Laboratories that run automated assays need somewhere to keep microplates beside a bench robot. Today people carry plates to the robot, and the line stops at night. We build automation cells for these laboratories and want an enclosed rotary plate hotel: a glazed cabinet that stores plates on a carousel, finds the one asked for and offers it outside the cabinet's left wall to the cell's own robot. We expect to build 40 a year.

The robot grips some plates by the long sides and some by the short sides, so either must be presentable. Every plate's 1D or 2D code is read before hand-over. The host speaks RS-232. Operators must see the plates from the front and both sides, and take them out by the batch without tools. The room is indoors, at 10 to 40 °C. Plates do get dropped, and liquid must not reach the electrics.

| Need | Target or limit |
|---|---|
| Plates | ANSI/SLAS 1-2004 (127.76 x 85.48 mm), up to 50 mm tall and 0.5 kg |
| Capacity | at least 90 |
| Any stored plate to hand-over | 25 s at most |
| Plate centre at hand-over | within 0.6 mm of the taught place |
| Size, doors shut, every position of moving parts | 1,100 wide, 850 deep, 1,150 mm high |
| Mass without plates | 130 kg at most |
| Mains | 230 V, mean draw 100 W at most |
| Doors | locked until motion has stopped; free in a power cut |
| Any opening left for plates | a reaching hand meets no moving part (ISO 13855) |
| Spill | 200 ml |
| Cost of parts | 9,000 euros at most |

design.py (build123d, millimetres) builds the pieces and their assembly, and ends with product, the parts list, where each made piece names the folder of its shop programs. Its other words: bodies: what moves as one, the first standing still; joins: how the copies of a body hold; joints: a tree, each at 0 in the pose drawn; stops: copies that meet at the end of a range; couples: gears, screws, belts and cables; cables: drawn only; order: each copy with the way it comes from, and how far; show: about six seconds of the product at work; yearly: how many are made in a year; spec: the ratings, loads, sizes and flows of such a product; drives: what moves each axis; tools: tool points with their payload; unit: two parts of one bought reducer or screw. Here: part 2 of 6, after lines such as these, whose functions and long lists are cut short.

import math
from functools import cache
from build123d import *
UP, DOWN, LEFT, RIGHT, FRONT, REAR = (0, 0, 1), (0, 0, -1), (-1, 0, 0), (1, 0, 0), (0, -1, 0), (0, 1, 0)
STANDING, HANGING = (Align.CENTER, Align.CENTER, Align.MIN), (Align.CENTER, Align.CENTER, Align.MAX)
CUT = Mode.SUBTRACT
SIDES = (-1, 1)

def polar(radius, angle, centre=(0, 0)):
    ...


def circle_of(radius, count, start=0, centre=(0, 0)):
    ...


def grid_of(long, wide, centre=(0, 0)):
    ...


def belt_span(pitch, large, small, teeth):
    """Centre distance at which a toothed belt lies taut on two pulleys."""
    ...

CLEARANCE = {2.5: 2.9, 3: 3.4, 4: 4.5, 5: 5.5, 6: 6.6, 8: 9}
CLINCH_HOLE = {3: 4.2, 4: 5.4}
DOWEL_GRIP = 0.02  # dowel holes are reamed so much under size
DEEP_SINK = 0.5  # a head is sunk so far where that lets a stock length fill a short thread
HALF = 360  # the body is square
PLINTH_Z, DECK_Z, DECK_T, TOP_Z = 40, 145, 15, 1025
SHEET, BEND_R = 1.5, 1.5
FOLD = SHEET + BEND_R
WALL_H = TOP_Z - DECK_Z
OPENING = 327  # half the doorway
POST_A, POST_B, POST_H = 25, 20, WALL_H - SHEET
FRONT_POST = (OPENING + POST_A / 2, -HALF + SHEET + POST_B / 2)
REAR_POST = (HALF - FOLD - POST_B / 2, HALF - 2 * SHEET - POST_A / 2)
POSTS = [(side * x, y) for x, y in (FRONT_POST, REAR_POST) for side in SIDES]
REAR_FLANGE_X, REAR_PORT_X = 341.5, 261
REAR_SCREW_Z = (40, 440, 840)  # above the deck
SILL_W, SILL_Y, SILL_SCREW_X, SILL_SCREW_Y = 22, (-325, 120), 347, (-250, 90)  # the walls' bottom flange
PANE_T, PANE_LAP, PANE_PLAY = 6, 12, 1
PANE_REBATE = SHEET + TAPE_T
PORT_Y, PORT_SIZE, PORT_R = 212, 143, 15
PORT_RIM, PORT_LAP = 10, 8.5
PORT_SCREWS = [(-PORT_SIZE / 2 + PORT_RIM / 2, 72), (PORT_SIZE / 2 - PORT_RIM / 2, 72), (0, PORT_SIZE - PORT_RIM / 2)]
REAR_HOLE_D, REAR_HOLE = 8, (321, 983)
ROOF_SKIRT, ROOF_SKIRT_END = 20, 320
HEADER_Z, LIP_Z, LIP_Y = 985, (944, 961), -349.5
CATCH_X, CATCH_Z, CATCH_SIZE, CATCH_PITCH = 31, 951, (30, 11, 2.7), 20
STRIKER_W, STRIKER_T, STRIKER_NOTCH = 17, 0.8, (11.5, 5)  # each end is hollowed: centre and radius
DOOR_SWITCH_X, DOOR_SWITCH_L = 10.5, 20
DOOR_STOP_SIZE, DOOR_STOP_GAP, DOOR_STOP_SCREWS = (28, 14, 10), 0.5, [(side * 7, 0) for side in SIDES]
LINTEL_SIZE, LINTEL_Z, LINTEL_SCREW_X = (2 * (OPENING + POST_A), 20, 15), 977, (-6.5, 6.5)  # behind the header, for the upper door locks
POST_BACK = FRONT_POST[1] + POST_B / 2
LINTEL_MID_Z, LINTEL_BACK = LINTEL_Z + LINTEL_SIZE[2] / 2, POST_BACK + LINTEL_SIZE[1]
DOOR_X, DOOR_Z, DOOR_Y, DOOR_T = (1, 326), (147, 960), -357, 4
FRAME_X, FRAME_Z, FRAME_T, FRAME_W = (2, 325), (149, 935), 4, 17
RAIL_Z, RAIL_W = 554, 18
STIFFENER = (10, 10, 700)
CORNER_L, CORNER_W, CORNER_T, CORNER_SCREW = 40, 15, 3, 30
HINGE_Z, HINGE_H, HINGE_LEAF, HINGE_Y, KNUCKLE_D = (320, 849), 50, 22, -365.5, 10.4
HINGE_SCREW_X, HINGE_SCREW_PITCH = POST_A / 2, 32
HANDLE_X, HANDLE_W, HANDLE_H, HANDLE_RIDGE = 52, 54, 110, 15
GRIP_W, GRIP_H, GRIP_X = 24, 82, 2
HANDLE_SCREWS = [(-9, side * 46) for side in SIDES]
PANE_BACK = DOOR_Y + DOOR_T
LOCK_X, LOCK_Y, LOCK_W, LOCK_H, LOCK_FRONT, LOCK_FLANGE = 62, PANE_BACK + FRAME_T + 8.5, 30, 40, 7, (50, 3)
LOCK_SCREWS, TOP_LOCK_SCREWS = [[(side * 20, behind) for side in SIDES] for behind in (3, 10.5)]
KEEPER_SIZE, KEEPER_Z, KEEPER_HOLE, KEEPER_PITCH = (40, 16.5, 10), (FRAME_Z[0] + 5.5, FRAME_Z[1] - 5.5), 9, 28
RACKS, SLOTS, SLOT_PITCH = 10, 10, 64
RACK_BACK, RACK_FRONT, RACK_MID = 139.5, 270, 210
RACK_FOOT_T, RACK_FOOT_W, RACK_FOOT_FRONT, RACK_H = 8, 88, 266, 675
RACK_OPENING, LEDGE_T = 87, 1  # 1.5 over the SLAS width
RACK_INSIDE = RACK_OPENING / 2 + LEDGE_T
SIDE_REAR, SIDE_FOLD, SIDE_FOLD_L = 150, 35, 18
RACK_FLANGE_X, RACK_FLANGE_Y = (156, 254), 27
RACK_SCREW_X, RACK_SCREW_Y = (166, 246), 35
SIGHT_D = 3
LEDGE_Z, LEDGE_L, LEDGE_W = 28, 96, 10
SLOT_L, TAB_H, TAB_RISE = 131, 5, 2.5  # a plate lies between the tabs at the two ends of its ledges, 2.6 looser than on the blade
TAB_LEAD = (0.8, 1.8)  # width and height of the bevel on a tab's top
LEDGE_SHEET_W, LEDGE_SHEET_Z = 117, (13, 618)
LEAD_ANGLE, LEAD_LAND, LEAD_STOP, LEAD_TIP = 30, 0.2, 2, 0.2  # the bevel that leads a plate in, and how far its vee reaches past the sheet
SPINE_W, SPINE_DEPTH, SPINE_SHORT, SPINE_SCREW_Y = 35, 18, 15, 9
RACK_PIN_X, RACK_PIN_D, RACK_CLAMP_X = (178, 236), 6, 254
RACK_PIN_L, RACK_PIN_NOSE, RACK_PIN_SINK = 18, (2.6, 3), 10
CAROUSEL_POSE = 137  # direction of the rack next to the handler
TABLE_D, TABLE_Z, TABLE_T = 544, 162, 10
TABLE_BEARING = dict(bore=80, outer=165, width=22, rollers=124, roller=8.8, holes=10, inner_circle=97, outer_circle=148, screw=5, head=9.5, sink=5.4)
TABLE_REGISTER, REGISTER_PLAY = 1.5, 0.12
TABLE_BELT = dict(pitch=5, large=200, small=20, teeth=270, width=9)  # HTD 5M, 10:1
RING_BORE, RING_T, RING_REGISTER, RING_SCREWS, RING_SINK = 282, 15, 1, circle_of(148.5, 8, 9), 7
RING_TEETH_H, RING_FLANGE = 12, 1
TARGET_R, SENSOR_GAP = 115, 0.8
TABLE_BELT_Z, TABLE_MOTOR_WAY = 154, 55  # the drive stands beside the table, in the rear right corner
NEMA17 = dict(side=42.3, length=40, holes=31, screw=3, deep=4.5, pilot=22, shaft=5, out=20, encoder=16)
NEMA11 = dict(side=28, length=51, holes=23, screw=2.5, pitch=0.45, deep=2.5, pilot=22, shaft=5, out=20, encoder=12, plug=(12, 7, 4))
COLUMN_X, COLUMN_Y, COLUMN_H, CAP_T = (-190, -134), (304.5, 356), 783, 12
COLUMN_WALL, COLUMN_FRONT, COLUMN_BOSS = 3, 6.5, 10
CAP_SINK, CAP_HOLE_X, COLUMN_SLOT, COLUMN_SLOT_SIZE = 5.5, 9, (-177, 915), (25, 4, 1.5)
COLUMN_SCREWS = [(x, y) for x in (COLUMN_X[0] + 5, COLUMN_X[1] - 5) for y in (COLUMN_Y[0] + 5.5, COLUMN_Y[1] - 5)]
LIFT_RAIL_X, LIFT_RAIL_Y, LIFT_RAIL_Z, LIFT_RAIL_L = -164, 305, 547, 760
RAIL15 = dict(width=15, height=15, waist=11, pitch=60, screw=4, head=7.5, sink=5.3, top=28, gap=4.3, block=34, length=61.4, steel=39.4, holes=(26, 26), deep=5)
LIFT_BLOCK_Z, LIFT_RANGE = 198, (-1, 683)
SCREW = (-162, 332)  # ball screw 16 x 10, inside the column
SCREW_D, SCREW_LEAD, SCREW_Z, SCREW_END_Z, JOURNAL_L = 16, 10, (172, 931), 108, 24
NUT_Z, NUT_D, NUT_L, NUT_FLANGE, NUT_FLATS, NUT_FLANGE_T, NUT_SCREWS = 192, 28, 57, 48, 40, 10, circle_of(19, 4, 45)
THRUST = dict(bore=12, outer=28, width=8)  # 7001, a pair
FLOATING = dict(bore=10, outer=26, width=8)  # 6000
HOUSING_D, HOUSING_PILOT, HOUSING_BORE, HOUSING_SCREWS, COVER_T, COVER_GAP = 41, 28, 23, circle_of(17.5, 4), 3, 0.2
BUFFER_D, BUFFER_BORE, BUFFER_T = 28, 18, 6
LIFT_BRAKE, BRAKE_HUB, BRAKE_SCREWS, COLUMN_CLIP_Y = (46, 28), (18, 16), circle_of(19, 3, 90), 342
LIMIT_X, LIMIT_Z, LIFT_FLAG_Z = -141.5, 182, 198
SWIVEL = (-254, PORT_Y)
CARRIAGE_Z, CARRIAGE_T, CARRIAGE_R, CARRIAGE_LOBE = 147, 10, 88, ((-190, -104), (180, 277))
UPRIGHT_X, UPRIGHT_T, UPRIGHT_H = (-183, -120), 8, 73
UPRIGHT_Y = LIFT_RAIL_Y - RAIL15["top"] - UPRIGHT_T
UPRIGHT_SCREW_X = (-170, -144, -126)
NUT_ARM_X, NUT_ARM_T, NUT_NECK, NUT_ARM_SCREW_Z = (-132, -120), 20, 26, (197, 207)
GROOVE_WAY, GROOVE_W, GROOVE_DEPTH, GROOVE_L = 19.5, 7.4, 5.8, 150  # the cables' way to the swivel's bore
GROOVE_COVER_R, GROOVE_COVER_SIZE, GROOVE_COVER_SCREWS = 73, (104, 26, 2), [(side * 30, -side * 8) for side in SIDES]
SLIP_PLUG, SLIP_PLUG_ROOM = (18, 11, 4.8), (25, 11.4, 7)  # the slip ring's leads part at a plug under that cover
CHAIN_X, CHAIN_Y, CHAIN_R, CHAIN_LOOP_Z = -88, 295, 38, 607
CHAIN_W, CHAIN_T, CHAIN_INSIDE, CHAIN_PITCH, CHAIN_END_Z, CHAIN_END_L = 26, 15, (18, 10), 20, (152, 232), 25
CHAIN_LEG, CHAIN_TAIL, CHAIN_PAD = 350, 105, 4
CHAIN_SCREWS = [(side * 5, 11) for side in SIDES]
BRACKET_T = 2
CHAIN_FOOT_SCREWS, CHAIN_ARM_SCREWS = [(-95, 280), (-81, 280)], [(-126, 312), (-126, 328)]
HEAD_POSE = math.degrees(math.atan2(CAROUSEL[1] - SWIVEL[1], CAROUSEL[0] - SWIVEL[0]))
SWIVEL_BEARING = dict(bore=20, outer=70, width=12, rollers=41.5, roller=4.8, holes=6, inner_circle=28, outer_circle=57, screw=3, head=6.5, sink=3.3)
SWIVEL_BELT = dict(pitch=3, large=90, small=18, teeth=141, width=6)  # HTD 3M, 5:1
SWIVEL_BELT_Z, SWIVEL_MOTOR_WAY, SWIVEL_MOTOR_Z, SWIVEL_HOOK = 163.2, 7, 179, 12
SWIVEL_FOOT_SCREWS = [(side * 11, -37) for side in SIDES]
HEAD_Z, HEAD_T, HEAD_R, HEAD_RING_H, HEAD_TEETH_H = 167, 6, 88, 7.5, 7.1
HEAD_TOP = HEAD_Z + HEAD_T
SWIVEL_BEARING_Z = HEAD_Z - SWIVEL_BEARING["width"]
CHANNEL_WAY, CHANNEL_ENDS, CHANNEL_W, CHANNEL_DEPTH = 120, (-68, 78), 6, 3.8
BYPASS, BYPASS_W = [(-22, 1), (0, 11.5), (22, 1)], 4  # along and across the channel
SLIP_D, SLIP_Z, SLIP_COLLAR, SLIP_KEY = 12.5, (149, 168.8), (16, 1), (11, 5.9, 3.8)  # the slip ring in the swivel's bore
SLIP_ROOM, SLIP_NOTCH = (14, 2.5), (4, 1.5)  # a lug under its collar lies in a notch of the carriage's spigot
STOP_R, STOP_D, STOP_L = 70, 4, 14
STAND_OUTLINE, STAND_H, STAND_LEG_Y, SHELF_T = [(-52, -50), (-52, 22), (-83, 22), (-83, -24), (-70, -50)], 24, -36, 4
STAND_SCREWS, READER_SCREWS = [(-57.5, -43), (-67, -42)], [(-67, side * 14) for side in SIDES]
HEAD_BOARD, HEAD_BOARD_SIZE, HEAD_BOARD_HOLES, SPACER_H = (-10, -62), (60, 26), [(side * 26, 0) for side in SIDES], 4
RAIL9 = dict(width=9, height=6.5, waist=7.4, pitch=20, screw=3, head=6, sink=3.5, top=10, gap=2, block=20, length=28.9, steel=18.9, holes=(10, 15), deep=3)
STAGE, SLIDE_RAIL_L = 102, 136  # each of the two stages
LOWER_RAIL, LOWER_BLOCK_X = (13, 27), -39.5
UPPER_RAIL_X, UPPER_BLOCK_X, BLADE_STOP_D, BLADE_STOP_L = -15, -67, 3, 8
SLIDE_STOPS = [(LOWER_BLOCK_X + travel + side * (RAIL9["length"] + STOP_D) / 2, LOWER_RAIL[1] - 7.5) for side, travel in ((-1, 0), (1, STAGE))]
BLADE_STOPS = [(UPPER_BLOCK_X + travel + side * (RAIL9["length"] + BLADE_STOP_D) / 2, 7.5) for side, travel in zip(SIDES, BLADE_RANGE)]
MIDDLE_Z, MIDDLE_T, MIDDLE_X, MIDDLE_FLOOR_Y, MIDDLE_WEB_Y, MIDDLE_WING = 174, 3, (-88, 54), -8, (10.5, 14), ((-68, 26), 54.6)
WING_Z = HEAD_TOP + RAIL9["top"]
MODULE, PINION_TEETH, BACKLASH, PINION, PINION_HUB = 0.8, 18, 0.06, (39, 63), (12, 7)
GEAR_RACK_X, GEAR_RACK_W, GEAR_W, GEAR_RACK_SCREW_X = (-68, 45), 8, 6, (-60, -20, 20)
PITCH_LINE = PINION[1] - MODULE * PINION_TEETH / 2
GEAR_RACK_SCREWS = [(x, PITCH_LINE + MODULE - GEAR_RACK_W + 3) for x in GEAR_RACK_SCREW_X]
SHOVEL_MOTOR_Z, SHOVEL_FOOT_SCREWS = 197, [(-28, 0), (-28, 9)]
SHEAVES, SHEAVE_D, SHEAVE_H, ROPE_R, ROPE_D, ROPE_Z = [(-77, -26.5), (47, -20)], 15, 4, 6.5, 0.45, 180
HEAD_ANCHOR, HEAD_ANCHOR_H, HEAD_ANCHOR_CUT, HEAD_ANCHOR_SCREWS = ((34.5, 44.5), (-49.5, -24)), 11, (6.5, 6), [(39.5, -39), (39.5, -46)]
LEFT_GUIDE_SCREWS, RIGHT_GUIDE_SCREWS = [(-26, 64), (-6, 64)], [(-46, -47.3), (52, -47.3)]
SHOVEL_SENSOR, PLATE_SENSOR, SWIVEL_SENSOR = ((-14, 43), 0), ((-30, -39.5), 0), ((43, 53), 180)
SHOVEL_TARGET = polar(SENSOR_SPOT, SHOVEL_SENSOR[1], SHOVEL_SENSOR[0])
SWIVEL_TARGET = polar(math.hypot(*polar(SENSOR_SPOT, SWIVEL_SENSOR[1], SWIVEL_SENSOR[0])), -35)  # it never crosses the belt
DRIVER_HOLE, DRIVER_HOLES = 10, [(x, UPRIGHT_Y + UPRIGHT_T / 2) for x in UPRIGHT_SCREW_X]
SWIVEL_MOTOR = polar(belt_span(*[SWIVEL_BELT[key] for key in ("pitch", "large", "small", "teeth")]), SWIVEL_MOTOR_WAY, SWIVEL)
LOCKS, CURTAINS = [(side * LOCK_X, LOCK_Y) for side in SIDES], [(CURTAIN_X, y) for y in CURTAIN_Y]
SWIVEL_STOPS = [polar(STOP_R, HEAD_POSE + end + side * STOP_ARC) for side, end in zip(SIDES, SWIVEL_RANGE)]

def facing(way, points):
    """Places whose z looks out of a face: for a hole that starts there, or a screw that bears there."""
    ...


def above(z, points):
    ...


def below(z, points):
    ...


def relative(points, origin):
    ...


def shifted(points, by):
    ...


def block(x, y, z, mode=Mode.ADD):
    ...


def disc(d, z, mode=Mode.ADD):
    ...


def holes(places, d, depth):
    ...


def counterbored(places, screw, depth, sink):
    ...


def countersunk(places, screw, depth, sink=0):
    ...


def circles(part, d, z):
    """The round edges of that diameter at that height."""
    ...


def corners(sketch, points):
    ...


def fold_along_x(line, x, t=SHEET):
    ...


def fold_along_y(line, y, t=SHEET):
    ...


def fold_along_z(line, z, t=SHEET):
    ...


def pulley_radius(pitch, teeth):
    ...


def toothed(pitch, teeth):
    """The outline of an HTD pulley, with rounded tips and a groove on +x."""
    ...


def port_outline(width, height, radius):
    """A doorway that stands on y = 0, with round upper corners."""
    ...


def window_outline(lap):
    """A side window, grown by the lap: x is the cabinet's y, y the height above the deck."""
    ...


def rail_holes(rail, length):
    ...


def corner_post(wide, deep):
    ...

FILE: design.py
@cache
def make_front_post():
    """The hinge screws pass through it from inside, and the lintel is screwed to its back"""
    bar = corner_post(POST_A, POST_B)
    with BuildPart() as post:
        add(bar)
        countersunk(facing(REAR, [(0, POST_B / 2, z - DECK_Z + side * HINGE_SCREW_PITCH / 2) for z in HINGE_Z for side in SIDES]), 4, POST_B, DEEP_SINK)
        holes(facing(REAR, [(x, POST_B / 2, LINTEL_MID_Z - DECK_Z) for x in LINTEL_SCREW_X]), 4, 14)
    return post.part


LINTEL_SCREWS = [side * FRONT_POST[0] + x for side in SIDES for x in LINTEL_SCREW_X]


def make_lintel():
    """Ties the front posts, and carries the upper locks; y = 0 lies on the posts, z = 0 is its underside"""
    _, deep, high = LINTEL_SIZE
    with BuildPart() as lintel:
        Box(*LINTEL_SIZE, align=(Align.CENTER, Align.MIN, Align.MIN))
        holes(facing(REAR, [(x, deep, high / 2) for x in LINTEL_SCREWS]), CLEARANCE[4], deep)
        holes(below(0, relative([point for lock in LOCKS for point in shifted(TOP_LOCK_SCREWS, lock)], (0, POST_BACK))), 4, high)
    return lintel.part


@cache
def make_rear_post():
    """Takes the rear panel's screws"""
    bar = corner_post(POST_B, POST_A)
    with BuildPart() as post:
        add(bar)
        holes(facing(REAR, [(0, POST_A / 2, z) for z in REAR_SCREW_Z]), 4, 12)
    return post.part


def make_right_wall():
    """Folded round both posts, with a sill on the deck; x = 0 is its outside, z = 0 the deck."""
    mid = -SHEET / 2
    with BuildPart() as wall:
        fold_along_z([(OPENING - HALF, -HALF - mid), (mid, -HALF - mid), (mid, HALF + 3 * mid), (REAR_FLANGE_X - HALF, HALF + 3 * mid)], (0, WALL_H))
        block((-HALF, 0), (-HALF, SILL_Y[1]), (0, FOLD), CUT)
        block((-SHEET, 0), (SILL_Y[1], SILL_Y[1] + 2), (0, FOLD + 1), CUT)  # bend relief
        fold_along_y([(-SILL_W, -mid), (mid, -mid), (mid, 2 * FOLD)], SILL_Y)
        extrude(Plane.YZ * window_outline(0), amount=SHEET, dir=LEFT, mode=CUT)
        extrude(Plane.YZ * Pos(PORT_Y, 0) * port_outline(PORT_SIZE, PORT_SIZE, PORT_R), amount=SHEET, dir=LEFT, mode=CUT)
        holes(below(0, [(SILL_SCREW_X - HALF, y) for y in SILL_SCREW_Y]), CLEARANCE[5], SHEET)
        holes(facing(FRONT, [(OPENING + HINGE_SCREW_X - HALF, -HALF, z - DECK_Z + side * HINGE_SCREW_PITCH / 2) for z in HINGE_Z for side in SIDES]), CLEARANCE[5], SHEET)
        holes(facing(REAR, [(REAR_POST[0] - HALF, HALF - SHEET, z) for z in REAR_SCREW_Z]), CLEARANCE[5], SHEET)
    return wall.part


def make_left_wall():
    right = make_right_wall()
    with BuildPart() as wall:
        mirror(right, about=Plane.YZ)
    return wall.part


def make_right_pane():
    """A rebate takes the wall's edge, so the pane lies flush outside; z = 0 is its inner face."""
    lap, light = window_outline(PANE_LAP), window_outline(-PANE_PLAY)
    with BuildPart() as pane:
        extrude(lap, amount=PANE_T - PANE_REBATE, dir=UP)
        extrude(light, amount=PANE_T, dir=UP)
    return pane.part


def make_left_pane():
    right = make_right_pane()
    with BuildPart() as pane:
        mirror(right, about=Plane.YZ)
    return pane.part


def make_rear_panel():
    """With the two rear ports"""
    port = port_outline(PORT_SIZE, PORT_SIZE, PORT_R)
    with BuildPart() as panel:
        with BuildSketch():
            Rectangle(2 * HALF, WALL_H, align=(Align.CENTER, Align.MIN))
            with Locations(*[(-side * REAR_PORT_X, 0) for side in SIDES]):
                add(port, mode=CUT)
            with Locations(*[(side * REAR_POST[0], z) for side in SIDES for z in REAR_SCREW_Z]):
                Circle(CLEARANCE[5] / 2, mode=CUT)
            with Locations(*[(side * REAR_HOLE[0], REAR_HOLE[1] - DECK_Z) for side in SIDES]):
                Circle(REAR_HOLE_D / 2, mode=CUT)
        extrude(amount=SHEET)
    return panel.part


@cache
def make_port_frame():
    """Lies behind a port, and takes the blank's screws."""
    outside, inside = port_outline(PORT_SIZE + 2 * PORT_LAP, PORT_SIZE + 2 * PORT_LAP, PORT_R), port_outline(PORT_SIZE - 2 * PORT_RIM, PORT_SIZE - PORT_RIM, PORT_RIM)
    with BuildPart() as frame:
        with BuildSketch():
            add(outside)
            add(inside, mode=CUT)
        extrude(amount=SHEET)
        holes(below(0, PORT_SCREWS), CLINCH_HOLE[3], SHEET)
    return frame.part


@cache
def make_port_blank():
    """Shuts a port that isn't used"""
    with BuildPart() as blank:
        extrude(Pos(0, 0.5) * port_outline(PORT_SIZE - 1, PORT_SIZE - 1, PORT_R - 0.5), amount=SHEET, dir=UP)
        holes(below(0, PORT_SCREWS), CLEARANCE[3], SHEET)
    return blank.part


def make_roof():
    """Lies on the four posts, inside the walls; its front is folded down as the header; z = 0 is its top."""
    mid, edge = SHEET / 2, HALF - SHEET - 0.5
    with BuildPart() as roof:
        with BuildSketch():
            Rectangle(2 * (edge - FOLD), 2 * (edge - FOLD))
        extrude(amount=-SHEET)
        fold_along_x([(LIP_Y + mid, LIP_Z[0] - TOP_Z), (LIP_Y + mid, LIP_Z[1] - TOP_Z), (mid - HALF, HEADER_Z - TOP_Z), (mid - HALF, -mid), (0, -mid)], (0.5 - OPENING, OPENING - 0.5))
        fold_along_x([(0, -mid), (edge - mid, -mid), (edge - mid, -ROOF_SKIRT)], (-ROOF_SKIRT_END, ROOF_SKIRT_END))
        fold_along_y([(mid - edge, -ROOF_SKIRT), (mid - edge, -mid), (edge - mid, -mid), (edge - mid, -ROOF_SKIRT)], (-ROOF_SKIRT_END, ROOF_SKIRT_END))
        holes(above(0, POSTS), CLEARANCE[6], SHEET)
        holes(facing(FRONT, [(side * CATCH_X + end * CATCH_PITCH / 2, LIP_Y, CATCH_Z - TOP_Z) for side in SIDES for end in SIDES]), CLINCH_HOLE[3], SHEET)
        holes(facing(FRONT, [(side * DOOR_SWITCH_X, LIP_Y, CATCH_Z - TOP_Z) for side in SIDES]), 6.1, SHEET)
    return roof.part


# ======================================================================== Doors: flat, with y the height above the bench

FRAME_CORNERS = [(FRAME_X[0], FRAME_Z[0], 0), (FRAME_X[1], FRAME_Z[0], 90), (FRAME_X[1], FRAME_Z[1], 180), (FRAME_X[0], FRAME_Z[1], 270)]
CORNER_BOSSES = [(CORNER_SCREW, CORNER_W / 2), (CORNER_W / 2, CORNER_SCREW)]
CORNER_HOLES = [polar(v, turn + 90, polar(u, turn, (x, z))) for x, z, turn in FRAME_CORNERS for u, v in CORNER_BOSSES]
DOOR_HINGE_HOLES = [(OPENING - HINGE_SCREW_X, z + side * HINGE_SCREW_PITCH / 2) for z in HINGE_Z for side in SIDES]
DOOR_HANDLE_HOLES = shifted(HANDLE_SCREWS, (HANDLE_X, RAIL_Z))
KEEPER_HOLES = [(LOCK_X + side * KEEPER_PITCH / 2, z) for z in KEEPER_Z for side in SIDES]


@cache
def make_door_pane():
    with BuildPart() as pane:
        with BuildSketch():
            with Locations((sum(DOOR_X) / 2, sum(DOOR_Z) / 2)):
                RectangleRounded(DOOR_X[1] - DOOR_X[0], DOOR_Z[1] - DOOR_Z[0], 1)
            with Locations((HANDLE_X + GRIP_X, RAIL_Z)):
                RectangleRounded(GRIP_W + 4, GRIP_H + 2, 7, mode=CUT)
        extrude(amount=DOOR_T)
        holes(below(0, CORNER_HOLES), 9, DOOR_T)  # room for the acrylic to grow
        holes(below(0, DOOR_HINGE_HOLES + DOOR_HANDLE_HOLES), CLEARANCE[5], DOOR_T)
    return pane.part


@cache
def make_door_frame():
    middle = (sum(FRAME_X) / 2, sum(FRAME_Z) / 2)
    wide, high = FRAME_X[1] - FRAME_X[0], FRAME_Z[1] - FRAME_Z[0]
    with BuildPart() as frame:
        with BuildSketch() as lights:
            with Locations(middle):
                Rectangle(wide - 2 * FRAME_W, high - 2 * FRAME_W)
            with Locations((middle[0], RAIL_Z)):
                Rectangle(wide, RAIL_W, mode=CUT)
            with Locations((0, RAIL_Z)):  # pad behind the handle
                Rectangle(2 * (HANDLE_X + HANDLE_W / 2 - 3), HANDLE_H, mode=CUT)
            fillet(lights.vertices(), 7)
            openings = lights.sketch
            with Locations(middle):
                RectangleRounded(wide, high, 2)
            add(openings, mode=CUT)
        extrude(amount=FRAME_T)
        holes(below(0, CORNER_HOLES), CLEARANCE[3], FRAME_T)
        holes(below(0, DOOR_HINGE_HOLES + DOOR_HANDLE_HOLES), CLEARANCE[4], FRAME_T)
        holes(below(0, KEEPER_HOLES), 4, FRAME_T)
    return frame.part


@cache
def make_door_stiffener():
    """Stitch-welded behind the stile that carries the handle"""
    with BuildPart() as bar:
        Box(*STIFFENER)
    return bar.part


def make_door_stop():
    """Backs both doors' lower corners when they are pushed"""
    with BuildPart() as stop:
        Box(*DOOR_STOP_SIZE, align=STANDING)
        countersunk(above(DOOR_STOP_SIZE[2], DOOR_STOP_SCREWS), 4, DOOR_STOP_SIZE[2])
    return stop.part


@cache
def make_keeper():
    """Behind a door's rail; a lock's bolt runs into it; y = 0 lies on the rail"""
    with BuildPart() as keeper:
        Box(*KEEPER_SIZE, align=(Align.CENTER, Align.MIN, Align.CENTER))
        holes(above(KEEPER_SIZE[2] / 2, [(0, LOCK_Y - PANE_BACK - FRAME_T)]), KEEPER_HOLE, KEEPER_SIZE[2])
        holes(facing(FRONT, [(side * KEEPER_PITCH / 2, 0, 0) for side in SIDES]), CLEARANCE[4], KEEPER_SIZE[1])
    return keeper.part


@cache
def make_door_corner():
    """Clamps the pane to the frame; z = 0 lies on the pane."""
    with BuildPart() as corner:
        with BuildSketch() as angle:
            Polygon((0, 0), (CORNER_L, 0), (CORNER_L, CORNER_W), (CORNER_W, CORNER_W), (CORNER_W, CORNER_L), (0, CORNER_L), align=None)
            fillet(angle.vertices(), 2.5)
        extrude(amount=CORNER_T)
        chamfer(corner.edges().group_by(Axis.Z)[-1], 0.6)
        with Locations(*CORNER_BOSSES):
            Cylinder(3.5, DOOR_T, align=HANGING)
        holes(below(-DOOR_T, CORNER_BOSSES), 2.3, 6)
    return corner.part


@cache
def make_striker():
    with BuildPart() as striker:
        with BuildSketch():
            Rectangle(STRIKER_W, CATCH_SIZE[1])
            with Locations(*[(side * STRIKER_NOTCH[0], 0) for side in SIDES]):
                Circle(STRIKER_NOTCH[1], mode=CUT)
        extrude(amount=STRIKER_T)
    return striker.part


# ======================================================================== Carousel and racks

def make_turntable():
    """z = 0 is its underside; the first rack stands on +x."""
    bearing = TABLE_BEARING
    with BuildPart() as table:
        Cylinder(TABLE_D / 2, TABLE_T, align=STANDING)
        with BuildSketch(Plane.XZ):  # spigot and seat for the bearing's inner ring, and a relief over the outer one
            spigot, land, well = (bearing["bore"] - REGISTER_PLAY) / 2, (bearing["rollers"] - 12) / 2, bearing["outer"] / 2 + 3.5
            Polygon((spigot - 0.3, 0), (well, 0), (well, TABLE_REGISTER + 1), (land, TABLE_REGISTER + 1), (land, TABLE_REGISTER), (spigot, TABLE_REGISTER), (spigot, 0.3), align=None)
        revolve(axis=Axis.Z, mode=CUT)
        with BuildSketch():  # register of the pulley ring
            Circle(RING_BORE / 2 + 20)
            Circle(RING_BORE / 2 - 0.04, mode=CUT)
        extrude(amount=RING_REGISTER, mode=CUT)
        chamfer(circles(table, RING_BORE - 0.08, 0), 0.3)
        holes(above(TABLE_T, circle_of(bearing["inner_circle"] / 2, bearing["holes"])), CLEARANCE[5], TABLE_T)
        holes(below(0, circle_of(RACK_CLAMP_X, RACKS) + [polar(TARGET_R, 180 - CAROUSEL_POSE)]), 5, TABLE_T)
        holes(below(0, RING_SCREWS), 4, TABLE_T)
        holes(below(0, [point for x in RACK_PIN_X for point in circle_of(x, RACKS)]), RACK_PIN_D - DOWEL_GRIP, TABLE_T)
    return table.part


def belt_phase(belt):
    """Angles from the line of centres to a groove of the large and of the small pulley, with the belt as it is drawn."""
    span = belt_span(*[belt[key] for key in ("pitch", "large", "small", "teeth")])
    lean = math.asin((belt["large"] - belt["small"]) * belt["pitch"] / math.tau / span)
    start = 90 - math.degrees(lean)
    return start, start + 360 * (span * math.cos(lean) / belt["pitch"] % 1) / belt["small"]


RING_PHASE = (TABLE_MOTOR_WAY + belt_phase(TABLE_BELT)[0] - CAROUSEL_POSE) % (360 / TABLE_BELT["large"])
HEAD_PHASE = (SWIVEL_MOTOR_WAY + belt_phase(SWIVEL_BELT)[0] - HEAD_POSE) % (360 / SWIVEL_BELT["large"])


def make_pulley_ring():
    """HTD 5M, 200 teeth, under a flange; z = 0 is its underside"""
    with BuildPart() as ring:
        extrude(Rot(Z=RING_PHASE) * toothed(TABLE_BELT["pitch"], TABLE_BELT["large"]), amount=RING_TEETH_H, dir=UP)
        disc(2 * (pulley_radius(TABLE_BELT["pitch"], TABLE_BELT["large"]) + RING_FLANGE), (RING_TEETH_H, RING_T))
        disc(RING_BORE, (0, RING_T), CUT)
        counterbored(below(0, RING_SCREWS), 4, RING_T, RING_SINK)
    return ring.part


@cache
def make_rack_foot():
    """Drops over two pointed pins of the turntable, which its countersinks find; a thumb screw clamps it."""
    pins, hole = below(0, [(x - RACK_MID, 0) for x in RACK_PIN_X]), RACK_PIN_D + 0.1
    with BuildPart() as foot:
        with BuildSketch():
            with Locations(((RACK_BACK + RACK_FOOT_FRONT) / 2 - RACK_MID, 0)):
                RectangleRounded(RACK_FOOT_FRONT - RACK_BACK, RACK_FOOT_W, 4)
            with Locations((sum(RACK_PIN_X) / 2 - RACK_MID, 0)):
                RectangleRounded(34, 48, 8, mode=CUT)
        extrude(amount=RACK_FOOT_T)
        holes(pins, hole, RACK_FOOT_T)
        with Locations(*pins):
            Cone(hole / 2, RACK_PIN_SINK / 2, (RACK_PIN_SINK - hole) / 2, align=HANGING, mode=CUT)
        holes(below(0, [(RACK_CLAMP_X - RACK_MID, 0)]), CLEARANCE[5], RACK_FOOT_T)
        holes(facing(LEFT, [(RACK_BACK - RACK_MID, side * SPINE_SCREW_Y, RACK_FOOT_T / 2) for side in SIDES]), 3, 9)
        countersunk(below(0, [(x - RACK_MID, side * RACK_SCREW_Y) for x in RACK_SCREW_X for side in SIDES]), 4, RACK_FOOT_T)
    return foot.part


@cache
def make_rack_side():
    """The same above and below its middle, so it serves on either side; y = 0 is its inner face."""
    mid, end = SHEET / 2, RACK_H / 2
    reach = (BEND_R + mid) / math.tan(math.radians(SIDE_FOLD / 2))
    apex = (RACK_FRONT - RACK_MID - FOLD + reach, mid)
    nuts = [(x - RACK_MID, RACK_SCREW_Y - RACK_INSIDE) for x in RACK_SCREW_X]
    with BuildPart() as side:
        fold_along_z([(SIDE_REAR - RACK_MID, mid), apex, polar(reach + SIDE_FOLD_L, 180 - SIDE_FOLD, apex)], (FOLD - end, end - FOLD))
        fold_along_x([(RACK_FLANGE_Y - RACK_INSIDE, mid - end), (mid, mid - end), (mid, end - mid), (RACK_FLANGE_Y - RACK_INSIDE, end - mid)], [x - RACK_MID for x in RACK_FLANGE_X])
        holes(above(end, nuts) + below(-end, nuts), CLINCH_HOLE[4], SHEET)
        holes(facing(REAR, [(0, SHEET, (k - SLOTS / 2) * SLOT_PITCH) for k in range(SLOTS + 1)]), SIGHT_D, SHEET)
    return side.part


LEDGE_TOPS = [LEDGE_Z + k * SLOT_PITCH for k in range(SLOTS)]
LEAD_RUNS = list(zip([top + TAB_RISE + LEAD_TIP for top in LEDGE_TOPS], [top + TAB_RISE - TAB_H - LEAD_STOP for top in LEDGE_TOPS[1:]] + [LEDGE_SHEET_Z[1] + LEAD_STOP]))
LEAD_X, LEAD_W = [edge + depth / math.tan(math.radians(LEAD_ANGLE)) for edge, depth in ((LEDGE_SHEET_W / 2, LEAD_LAND + LEAD_TIP), (0, LEDGE_T + LEAD_TIP))]
TAB_BEVELS = [((side * SLOT_L / 2, top + TAB_RISE - TAB_LEAD[1]), (side * (SLOT_L / 2 + TAB_LEAD[0]), top + TAB_RISE)) for side in SIDES for top in LEDGE_TOPS[::side]]


def folded_ledge_sheet():
    """Ten ledges, lanced out and turned inward, with a tab folded in at each end of each.
    y = 0 is the face on the rack's side, z = 0 the turntable. Other pitches take another sheet."""
    roots, mid, end = [(0, top - LEDGE_T / 2) for top in LEDGE_TOPS], LEDGE_T / 2, (SLOT_L + LEDGE_T) / 2
    with BuildPart() as sheet:
        with BuildSketch(Plane.XZ):
            with Locations((0, sum(LEDGE_SHEET_Z) / 2)):
                Rectangle(LEDGE_SHEET_W, LEDGE_SHEET_Z[1] - LEDGE_SHEET_Z[0])
            with Locations(*roots):
                Rectangle(LEDGE_L, LEDGE_W, align=(Align.CENTER, Align.MAX), mode=CUT)
        extrude(amount=LEDGE_T)
        with BuildSketch(Plane.XZ.offset(mid)):
            with Locations(*roots):
                Rectangle(LEDGE_L, LEDGE_T)
        extrude(amount=LEDGE_W)
        for side in SIDES:
            for top in LEDGE_TOPS:
                fold_along_z([(side * LEDGE_SHEET_W / 2, -mid), (side * end, -mid), (side * end, -LEDGE_W)], (top + TAB_RISE - TAB_H, top + TAB_RISE), LEDGE_T)
    return sheet.part


@cache
def make_ledge_sheet():
    """Both edges are bevelled, so it serves on either side of a rack."""
    folded_sheet = folded_ledge_sheet()
    with BuildPart() as sheet:
        add(folded_sheet)
        for side in SIDES:  # lead-ins, which run out round
            for low, high in LEAD_RUNS:
                with BuildSketch(Plane.XY.offset(low)):
                    Polygon((side * LEAD_X, LEAD_TIP), (side * LEAD_X - LEAD_W, -LEDGE_T), (side * LEAD_X + LEAD_W, -LEDGE_T), align=None)
                extrude(amount=high - low, dir=UP, mode=CUT)
            with Locations(*facing(FRONT, [(side * LEAD_X, -LEDGE_T, z) for run in LEAD_RUNS for z in run])):
                Cone(0, LEAD_W, LEDGE_T + LEAD_TIP, align=HANGING, mode=CUT)
        with BuildSketch(Plane.XZ.offset(2 * LEDGE_T)):  # the tabs' bevels lead a plate down
            for foot, top in TAB_BEVELS:
                Polygon(foot, top, (foot[0], top[1]), align=None)
        extrude(amount=LEDGE_W, dir=FRONT, mode=CUT)
    return sheet.part


@cache
def make_rack_back():
    """Top and back in one; the back is a channel, open toward the carousel's axis, and is screwed to the foot's edge; z = 0 lies on the foot."""
    mid, back, half = SHEET / 2, RACK_BACK - RACK_MID - SHEET / 2, SPINE_W / 2
    flat, tip = half - FOLD, back + mid - SPINE_DEPTH
    with BuildPart() as piece:
        fold_along_y([(back, 0.3 - RACK_FOOT_T), (back, RACK_H + mid), (0, RACK_H + mid)], (-flat, flat))
        fold_along_z([(tip, mid - half), (back, mid - half), (back, half - mid), (tip, half - mid)], (0.3 - RACK_FOOT_T, RACK_H - SPINE_SHORT))
        with BuildSketch(Plane.XY.offset(RACK_H)):
            with Locations(((SIDE_REAR + RACK_FRONT) / 2 - RACK_MID, 0)):
                RectangleRounded(RACK_FRONT - SIDE_REAR, 2 * (RACK_INSIDE + SHEET), 2)
        extrude(amount=SHEET)
        holes(above(RACK_H + SHEET, [(x - RACK_MID, side * RACK_SCREW_Y) for x in RACK_SCREW_X for side in SIDES]), CLEARANCE[4] + 0.5, SHEET)
        holes(facing(LEFT, [(back - mid, side * SPINE_SCREW_Y, -RACK_FOOT_T / 2) for side in SIDES]), CLEARANCE[3], SHEET)
    return piece.part


# ======================================================================== Lift: x and y from the ball screw

COLUMN_SPAN = [[value - origin for value in ends] for ends, origin in zip((COLUMN_X, COLUMN_Y), SCREW)]


def column_section():
    """An extruded channel, open to the right, with a boss in each corner for the end screws."""
    (left, right), (front, rear) = COLUMN_SPAN
    near, far, boss = front + COLUMN_FRONT, rear - COLUMN_WALL, COLUMN_BOSS
    lips = [(right, front + boss + 0.5), (right - boss, front + boss + 0.5), (right - boss, near), (left + boss, near), (left + boss, front + boss + 0.5), (left + COLUMN_WALL, front + boss + 0.5),
            (left + COLUMN_WALL, rear - boss), (left + boss, rear - boss), (left + boss, far), (right - boss, far), (right - boss, rear - boss), (right, rear - boss)]
    with BuildSketch() as section:
        Polygon((left, front), (right, front), *lips, (right, rear), (left, rear), align=None)
        fillet(corners(section, [lips[1], lips[4]]), 3)
        fillet(corners(section, [lips[7], lips[10]]), 4.5)
        fillet(corners(section, [(left, front), (right, front), (right, rear), (left, rear), lips[0], lips[-1]]), 1)
        fillet(corners(section, [lips[k] for k in (2, 3, 5, 6, 8, 9)]), 0.5)
    return section.sketch

def make_lift_column():
    front, rail = COLUMN_SPAN[1][0], LIFT_RAIL_X - SCREW[0]
    with BuildPart() as column:
        extrude(column_section(), amount=COLUMN_H, dir=UP)
        block((rail - RAIL15["width"] / 2, rail + RAIL15["width"] / 2 + 1), (front, LIFT_RAIL_Y - SCREW[1]), (0, COLUMN_H), CUT)  # the rail's seat and shoulder
        holes(facing(FRONT, [(rail, front, LIFT_RAIL_Z - DECK_Z + z) for z in rail_holes(RAIL15, LIFT_RAIL_L)]), 4, COLUMN_FRONT)
        holes(facing(FRONT, [(LIMIT_X - SCREW[0], front, LIMIT_Z - DECK_Z)]), 3, 7)
        with BuildSketch(Plane.XZ.offset(-front)):
            with Locations((COLUMN_SLOT[0] - SCREW[0], COLUMN_SLOT[1] - DECK_Z)):
                SlotOverall(*COLUMN_SLOT_SIZE[:2], rotation=90)
        extrude(amount=-COLUMN_SLOT_SIZE[2], mode=CUT)
        holes(below(0, relative(COLUMN_SCREWS, SCREW)) + above(COLUMN_H, relative(COLUMN_SCREWS, SCREW)), 5, 14)
    return column.part


def make_column_cap():
    """The screw's upper bearing floats in it, and the brake stands on it."""
    (left, right), (front, rear) = COLUMN_SPAN
    with BuildPart() as cap:
        with BuildSketch():
            with Locations(((left + right) / 2, (front + rear) / 2)):
                RectangleRounded(right - left, rear - front, 1)
        extrude(amount=CAP_T)
        disc(FLOATING["outer"] + 0.02, (2, CAP_T), CUT)
        disc(BUFFER_BORE, (0, CAP_T), CUT)
        chamfer(circles(cap, FLOATING["outer"] + 0.02, CAP_T), 0.5)
        with BuildSketch(Plane.XY.offset(CAP_T)):  # the screws' heads lie in open corners
            with Locations(*[(x + math.copysign(5, x), y + math.copysign(5, y)) for x, y in relative(COLUMN_SCREWS, SCREW)]):
                RectangleRounded(20, 20, 5)
        extrude(amount=-CAP_SINK, mode=CUT)
        holes(above(CAP_T, relative(COLUMN_SCREWS, SCREW)), CLEARANCE[5], CAP_T)
        holes(above(CAP_T, BRAKE_SCREWS), 3, 9)
        holes(facing(FRONT, [(side * CAP_HOLE_X, front, CAP_T / 2) for side in SIDES]), 4, 9)
    return cap.part


def make_thrust_housing():
    """Holds the pair of angular contact bearings, which stand a little proud of it; z = 0 lies on the deck"""
    top, seat, pilot = SCREW_Z[0] - DECK_Z - COVER_GAP, THRUST["outer"] / 2, HOUSING_PILOT / 2 - 0.02
    shoulder = SCREW_Z[0] - DECK_Z - 2 * THRUST["width"]
    with BuildPart() as housing:
        with BuildSketch(Plane.XZ):
            Polygon((HOUSING_BORE / 2, -3), (pilot - 0.5, -3), (pilot, -2.5), (pilot, 0), (HOUSING_D / 2, 0), (HOUSING_D / 2, top), (seat + 0.5, top), (seat, top - 0.5),
                    (seat, shoulder), (HOUSING_BORE / 2, shoulder), align=None)
        revolve(axis=Axis.Z)
        holes(above(top, HOUSING_SCREWS), CLEARANCE[3], top)
    return housing.part


def make_thrust_cover():
    """Four screws from under the deck draw it onto the outer rings"""
    with BuildPart() as cover:
        with BuildSketch():
            Circle(HOUSING_D / 2)
            Circle(HOUSING_BORE / 2, mode=CUT)
        extrude(amount=COVER_T)
        holes(below(0, HOUSING_SCREWS), 3, COVER_T)
    return cover.part


@cache
def make_buffer():
    """The ball nut meets one at each end"""
    with BuildPart() as buffer:
        with BuildSketch():
            Circle(BUFFER_D / 2)
            Circle(BUFFER_BORE / 2, mode=CUT)
        extrude(amount=BUFFER_T)
    return buffer.part


def make_nut_arm():
    """Sits on the ball nut, and reaches round the column to the carriage"""
    inner, outer, tip = NUT_ARM_X[0] - SCREW[0], NUT_ARM_X[1] - SCREW[0], UPRIGHT_Y + UPRIGHT_T - SCREW[1]
    root = math.sqrt((NUT_FLANGE / 2) ** 2 - (NUT_NECK / 2) ** 2)
    with BuildPart() as arm:
        with BuildSketch() as outline:
            Circle(NUT_FLANGE / 2)
            Rectangle(NUT_FLANGE, NUT_FLATS, mode=Mode.INTERSECT)
            Polygon((0, -NUT_NECK / 2), (inner, -NUT_NECK / 2), (inner, tip), (outer, tip), (outer, NUT_NECK / 2), (0, NUT_NECK / 2), align=None)
            fillet(corners(outline, [(inner, -NUT_NECK / 2), (root, NUT_NECK / 2), (root, -NUT_NECK / 2), (outer, NUT_NECK / 2)]), 4.5)
        extrude(amount=NUT_ARM_T)
        disc(NUT_D + 0.04, (0, NUT_ARM_T), CUT)
        chamfer(circles(arm, NUT_D + 0.04, 0), 0.5)
        holes(below(0, NUT_SCREWS), 5, NUT_ARM_T)
        holes(below(0, relative(CHAIN_ARM_SCREWS, SCREW)), 4, NUT_ARM_T)
        holes(facing(FRONT, [((inner + outer) / 2, tip, z - NUT_Z) for z in NUT_ARM_SCREW_Z]), 4, 11)
    return arm.part


def make_carriage_upright():
    """On the rail's block; x from the rail, y up from the carriage plate, z = 0 on the block."""
    foot = CARRIAGE_Z + CARRIAGE_T
    with BuildPart() as upright:
        with BuildSketch() as outline:
            with Locations((sum(UPRIGHT_X) / 2 - LIFT_RAIL_X, UPRIGHT_H / 2)):
                Rectangle(UPRIGHT_X[1] - UPRIGHT_X[0], UPRIGHT_H)
            fillet(outline.vertices().group_by(Axis.Y)[-1], 4)
        extrude(amount=UPRIGHT_T)
        countersunk(above(UPRIGHT_T, grid_of(*RAIL15["holes"], (0, LIFT_BLOCK_Z - foot)) + [(sum(NUT_ARM_X) / 2 - LIFT_RAIL_X, z - foot) for z in NUT_ARM_SCREW_Z]), 4, UPRIGHT_T)
        holes(above(UPRIGHT_T, [(LIMIT_X - LIFT_RAIL_X, LIFT_FLAG_Z - foot)]), 4, UPRIGHT_T)
        holes(facing(FRONT, [(x - LIFT_RAIL_X, 0, UPRIGHT_T / 2) for x in UPRIGHT_SCREW_X]), 4, 13)
    return upright.part


GROOVE_COVER = Location(polar(GROOVE_COVER_R, GROOVE_WAY), GROOVE_WAY)


def make_groove_cover():
    """Keeps the cables in the carriage plate's groove"""
    long, wide, thick = GROOVE_COVER_SIZE
    with BuildPart() as cover:
        with BuildSketch():
            RectangleRounded(long, wide, 4)
        extrude(amount=thick)
        countersunk(below(0, GROOVE_COVER_SCREWS), 3, thick)
    return cover.part


def make_carriage_plate():
    """Carries the swivel and its motor; x and y from the swivel's axis, z = 0 its underside."""
    bearing, seat = SWIVEL_BEARING, SWIVEL_BEARING_Z - CARRIAGE_Z
    (_, right), (front, rear) = [[value - origin for value in ends] for ends, origin in zip(CARRIAGE_LOBE, SWIVEL)]
    with BuildPart() as plate:
        with BuildSketch() as outline:
            Circle(CARRIAGE_R)
            Polygon((0, front), (right, front), (right, rear), (0, rear), align=None)
            fillet(outline.vertices().filter_by(lambda vertex: vertex.X > 1 and abs(vertex.Y) > 1), 8)
            with Locations(Location(polar(GROOVE_L - 8, GROOVE_WAY), GROOVE_WAY)):
                SlotCenterToCenter(14, GROOVE_W + 1.6, mode=CUT)
        extrude(amount=CARRIAGE_T)
        with BuildSketch(Plane.XZ):  # spigot, seat and well of the swivel bearing
            spigot, land, well = bearing["bore"] / 2 - 0.015, (bearing["rollers"] - 6.5) / 2, bearing["outer"] / 2 + 2
            Polygon((spigot - 0.4, CARRIAGE_T), (spigot, CARRIAGE_T - 0.4), (spigot, seat), (land, seat), (land, seat - 1), (well, seat - 1), (well, CARRIAGE_T), align=None)
        revolve(axis=Axis.Z, mode=CUT)
        disc(SLIP_D + 0.1, (0, CARRIAGE_T), CUT)
        with BuildSketch(Plane.XY.offset(CARRIAGE_T)):  # notch for the slip ring's lug
            Rectangle(SLIP_NOTCH[0], bearing["bore"], align=(Align.CENTER, Align.MAX))
        extrude(amount=-SLIP_NOTCH[1], mode=CUT)
        with BuildSketch():  # cable groove
            with Locations(Location(polar(GROOVE_L / 2 - 4, GROOVE_WAY), GROOVE_WAY)):
                SlotCenterToCenter(GROOVE_L - 8, GROOVE_W)
        extrude(amount=GROOVE_DEPTH, mode=CUT)
        with BuildSketch():  # recess for its cover
            with Locations(GROOVE_COVER):
                RectangleRounded(GROOVE_COVER_SIZE[0] + 0.6, GROOVE_COVER_SIZE[1] + 0.6, 4)
        extrude(amount=GROOVE_COVER_SIZE[2], mode=CUT)
        with BuildSketch():  # room for the slip ring's plug
            with Locations(GROOVE_COVER):
                RectangleRounded(*SLIP_PLUG_ROOM[:2], 3.5)
        extrude(amount=SLIP_PLUG_ROOM[2], mode=CUT)
        holes([GROOVE_COVER * place for place in below(0, GROOVE_COVER_SCREWS)], 3, CARRIAGE_T)
        counterbored(below(0, circle_of(bearing["inner_circle"] / 2, bearing["holes"], GROOVE_WAY + 30)), 3, seat, 3.5)
        countersunk(below(0, relative(DRIVER_HOLES, SWIVEL)), 4, CARRIAGE_T)
        holes(below(0, SWIVEL_STOPS), STOP_D - DOWEL_GRIP, CARRIAGE_T)
        holes(below(0, relative(shifted(SWIVEL_FOOT_SCREWS, SWIVEL_MOTOR), SWIVEL)), 4, CARRIAGE_T)
        holes(below(0, [SWIVEL_SENSOR[0]]), 3, CARRIAGE_T)
    return plate.part


def chain_bracket(x, foot_x, back, toe, height, end_z, foot_screws):
    """An angle that holds an end of the energy chain; x from the chain's middle, y = 0 the face on the chain."""
    mid = BRACKET_T / 2
    with BuildPart() as bracket:
        fold_along_x([(toe, mid), (mid, mid), (mid, height)], foot_x, BRACKET_T)
        block(x, (0, BRACKET_T), (2 * BRACKET_T + 1, height))
        holes(facing(FRONT, [(across, 0, end_z + up) for across, up in CHAIN_SCREWS]), CLINCH_HOLE[3], BRACKET_T)
        holes(below(0, relative(foot_screws, (CHAIN_X, back))), CLEARANCE[4], BRACKET_T)
    return bracket.part


CHAIN_BACK = [CHAIN_Y + side * CHAIN_R + CHAIN_T / 2 + CHAIN_PAD for side in SIDES]


def make_chain_foot():
    span = (-CHAIN_W / 2, CHAIN_W / 2)
    return chain_bracket(span, span, CHAIN_BACK[0], 18, CHAIN_END_Z[0] + CHAIN_END_L - DECK_Z, CHAIN_END_Z[0] - DECK_Z, CHAIN_FOOT_SCREWS)


def make_chain_arm():
    seat, left = NUT_Z + NUT_ARM_T, NUT_ARM_X[0] - CHAIN_X
    return chain_bracket((left, CHAIN_W / 2), (left, left + 20), CHAIN_BACK[1], -39, CHAIN_END_Z[1] + CHAIN_END_L - seat, CHAIN_END_Z[1] - seat, CHAIN_ARM_SCREWS)


def motor_bracket(motor, half, corner, drop, web, toe, foot_screws, screw, slot):
    """A Z that carries a motor with its shaft down; z = 0 is the motor's face, the foot lies toward -y."""
    mid = BRACKET_T / 2
    back = -half - 2 * BRACKET_T
    with BuildPart() as bracket:
        fold_along_x([(toe, mid - drop), (back, mid - drop), (back, -mid), (0, -mid)], web, BRACKET_T)
        with BuildSketch() as seat:
            Rectangle(2 * half, 2 * half)
            chamfer(seat.vertices().group_by(Axis.Y)[-1], corner)
        extrude(amount=-BRACKET_T)
        holes(above(0, [(0, 0)]), motor["pilot"] + 0.2, BRACKET_T)
        holes(above(0, grid_of(motor["holes"], motor["holes"])), CLEARANCE[motor["screw"]], BRACKET_T)
        with BuildSketch(Plane.XY.offset(-drop)):
            with Locations(*foot_screws):
                SlotCenterToCenter(slot, CLEARANCE[screw])
        extrude(amount=BRACKET_T, mode=CUT)
    return bracket.part


def make_swivel_bracket():
    """Its slots tighten the belt"""
    half = NEMA17["side"] / 2
    return motor_bracket(NEMA17, half, 3, SWIVEL_MOTOR_Z - CARRIAGE_Z - CARRIAGE_T, (-half, half), -44, SWIVEL_FOOT_SCREWS, 4, 4)


# ======================================================================== Head and shovel

# One hole of the lower rail lies over the pulley's teeth, and takes no screw
LOWER_RAIL_SCREWS = [point for point in shifted([(x, 0) for x in rail_holes(RAIL9, SLIDE_RAIL_L)], LOWER_RAIL) if abs(math.hypot(*point) - pulley_radius(SWIVEL_BELT["pitch"], SWIVEL_BELT["large"])) > 3]


def make_head_base():
    """The swivel's disc, with its HTD 3M pulley of 90 teeth underneath; z = 0 lies on the bearing."""
    bearing = SWIVEL_BEARING
    with BuildPart() as base:
        Cylinder(HEAD_R, HEAD_T, align=STANDING)
        disc(2 * pulley_radius(SWIVEL_BELT["pitch"], SWIVEL_BELT["large"]) + 1, (HEAD_TEETH_H - HEAD_RING_H, 0))
        extrude(Location((0, 0, -HEAD_RING_H), HEAD_PHASE) * toothed(SWIVEL_BELT["pitch"], SWIVEL_BELT["large"]), amount=HEAD_TEETH_H, dir=UP)
        disc(bearing["outer"] + 0.02, (-HEAD_RING_H, 0), CUT)
        chamfer(circles(base, bearing["outer"] + 0.02, -HEAD_RING_H), 0.5)
        disc(bearing["rollers"] + 5.5, (0, 0.5), CUT)
        disc(SLIP_ROOM[0], (0, SLIP_ROOM[1]), CUT)
        with BuildSketch(Plane.XY.offset(HEAD_T)):  # cable channel under the slides; it also takes the slip ring's rotor along
            with Locations(Location(polar(sum(CHANNEL_ENDS) / 2, CHANNEL_WAY), CHANNEL_WAY)):
                SlotCenterToCenter(CHANNEL_ENDS[1] - CHANNEL_ENDS[0], CHANNEL_W)
            with BuildLine(mode=Mode.PRIVATE) as bypass:  # the shovel switch's lead goes round the rotor
                ThreePointArc(*BYPASS)
            SlotArc(bypass.edge(), BYPASS_W, rotation=CHANNEL_WAY)
        extrude(amount=-CHANNEL_DEPTH, mode=CUT)
        tapped_m3 = circle_of(bearing["outer_circle"] / 2, bearing["holes"], CHANNEL_WAY + 30)
        holes(above(HEAD_T, LOWER_RAIL_SCREWS), 3, HEAD_T + 1)
        holes(below(0, tapped_m3 + shifted(SHOVEL_FOOT_SCREWS, PINION) + shifted(HEAD_BOARD_HOLES, HEAD_BOARD) + [SHOVEL_SENSOR[0], PLATE_SENSOR[0], SWIVEL_TARGET]), 3, HEAD_T)
        holes(below(0, HEAD_ANCHOR_SCREWS + LEFT_GUIDE_SCREWS + RIGHT_GUIDE_SCREWS), 3, HEAD_T)
        holes(below(0, SLIDE_STOPS + [(STOP_R, 0)]), STOP_D - DOWEL_GRIP, HEAD_T)
        countersunk(below(0, STAND_SCREWS), 3, HEAD_T)
    return base.part


def make_reader_stand():
    """Holds the code reader above the blade's root; z = 0 lies on the head."""
    with BuildPart() as stand:
        with BuildSketch() as outline:
            Polygon(*STAND_OUTLINE, align=None)
            fillet(outline.vertices(), 2)
        extrude(amount=STAND_H)
        block((-HEAD_R, 0), (STAND_LEG_Y, HEAD_R), (0, STAND_H - SHELF_T), CUT)
        holes(below(0, STAND_SCREWS), 3, 8)
        countersunk(below(STAND_H - SHELF_T, READER_SCREWS), 3, SHELF_T)
    return stand.part


def make_shovel_bracket():
    """Its slots set the pinion's mesh"""
    half = NEMA11["side"] / 2 + 1
    return motor_bracket(NEMA11, half, 2, SHOVEL_MOTOR_Z - HEAD_TOP, (-half, 4.5), -34, [(-y, x) for x, y in SHOVEL_FOOT_SCREWS], 3, 1)


def make_middle_slide():
    """A wing on the lower block, and a floor for the upper rail and the two sheaves; z = 0 is its underside"""
    rear, nose = MIDDLE_X
    (wing_x, wing_y), wing_z, web = MIDDLE_WING, WING_Z - MIDDLE_Z, MIDDLE_WEB_Y
    ears = [(SHEAVES[0][0] + 5, MIDDLE_FLOOR_Y), (SHEAVES[1][0] - 5, MIDDLE_FLOOR_Y)]
    with BuildPart() as slide:
        with BuildSketch() as outline:
            tips = [(rear + 6, SHEAVES[0][1] - 4), (ears[0][0], SHEAVES[0][1] - 4), (ears[1][0], SHEAVES[1][1] - 4), (nose, SHEAVES[1][1] - 4)]
            roots = [(wing_x[1], web[1]), (wing_x[0], web[1])]
            Polygon(*tips[:2], *ears, *tips[2:], (nose, web[1]), roots[0], (wing_x[1], wing_y), (wing_x[0], wing_y), roots[1], (rear, web[1]), (rear, MIDDLE_FLOOR_Y), align=None)
            fillet(corners(outline, ears + roots), 4)
            fillet(corners(outline, tips), 2)
        extrude(amount=wing_z + MIDDLE_T)
        block((-HEAD_R, HEAD_R), (-HEAD_R, web[0]), (MIDDLE_T, wing_z + MIDDLE_T), CUT)
        block((-HEAD_R, HEAD_R), (web[1], HEAD_R), (0, wing_z), CUT)
        holes(below(0, [(UPPER_RAIL_X + x, 0) for x in rail_holes(RAIL9, SLIDE_RAIL_L)] + SHEAVES), 3, MIDDLE_T)
        holes(below(0, BLADE_STOPS), BLADE_STOP_D - DOWEL_GRIP, MIDDLE_T)
        countersunk(above(wing_z + MIDDLE_T, grid_of(*RAIL9["holes"], (LOWER_BLOCK_X, LOWER_RAIL[1]))), 3, MIDDLE_T, DEEP_SINK)
        holes(above(wing_z + MIDDLE_T, [SHOVEL_TARGET]), 3, MIDDLE_T)
        holes(above(wing_z + MIDDLE_T, GEAR_RACK_SCREWS), CLEARANCE[3], MIDDLE_T)
    return slide.part


def make_gear_rack():
    """Module 0.8; y = 0 is its pitch line, x = 0 a gap"""
    pitch, slope = math.pi * MODULE, math.tan(math.radians(20))
    ends, gap = [x - PINION[0] for x in GEAR_RACK_X], (pitch / 2 + BACKLASH) / 2
    with BuildPart() as rack:
        with BuildSketch():
            with Locations((sum(ends) / 2, MODULE - GEAR_RACK_W / 2)):
                Rectangle(ends[1] - ends[0], GEAR_RACK_W)
            with Locations(*[(k * pitch, 0) for k in range(math.ceil(ends[0] / pitch), math.floor(ends[1] / pitch) + 1)]):
                root, mouth = gap - 1.25 * MODULE * slope, gap + MODULE * slope
                Polygon((-root, -1.25 * MODULE), (root, -1.25 * MODULE), (mouth, MODULE), (-mouth, MODULE), align=None, mode=CUT)
        extrude(amount=GEAR_W)
        holes(below(0, relative(GEAR_RACK_SCREWS, (PINION[0], PITCH_LINE))), 3, GEAR_W)
    return rack.part


def make_pinion():
    """Involute, module 0.8, 18 teeth, with a tooth and the set screw on +x"""
    pitch_r, pressure = MODULE * PINION_TEETH / 2, math.radians(20)
    base, root, tip = pitch_r * math.cos(pressure), pitch_r - 1.25 * MODULE, pitch_r + MODULE

    def flank(radius):
        roll = math.acos(min(base / radius, 1))
        return math.degrees((math.pi * MODULE / 2 - BACKLASH) / (2 * pitch_r) + math.tan(pressure) - pressure - math.tan(roll) + roll)

    radii = [base + (tip - base) * k / 4 for k in range(5)]
    with BuildPart() as pinion:
        with BuildSketch():
            with BuildLine():
                for k in range(PINION_TEETH):
                    turn, step = 360 * k / PINION_TEETH, 360 / PINION_TEETH
                    for side in SIDES:
                        Line(polar(root, turn + side * flank(base)), polar(base, turn + side * flank(base)))
                        Spline(*[polar(radius, turn + side * flank(radius)) for radius in radii])
                    ThreePointArc(polar(tip, turn - flank(tip)), polar(tip, turn), polar(tip, turn + flank(tip)))
                    ThreePointArc(polar(root, turn + flank(base)), polar(root, turn + step / 2), polar(root, turn + step - flank(base)))
            make_face()
        extrude(amount=GEAR_W, dir=UP)
        disc(PINION_HUB[0], (GEAR_W, GEAR_W + PINION_HUB[1]))
        disc(NEMA11["shaft"] + 0.02, (0, GEAR_W + PINION_HUB[1]), CUT)
        holes(facing(RIGHT, [(PINION_HUB[0] / 2, 0, GEAR_W + PINION_HUB[1] / 2)]), 3, PINION_HUB[0] / 2)
    return pinion.part
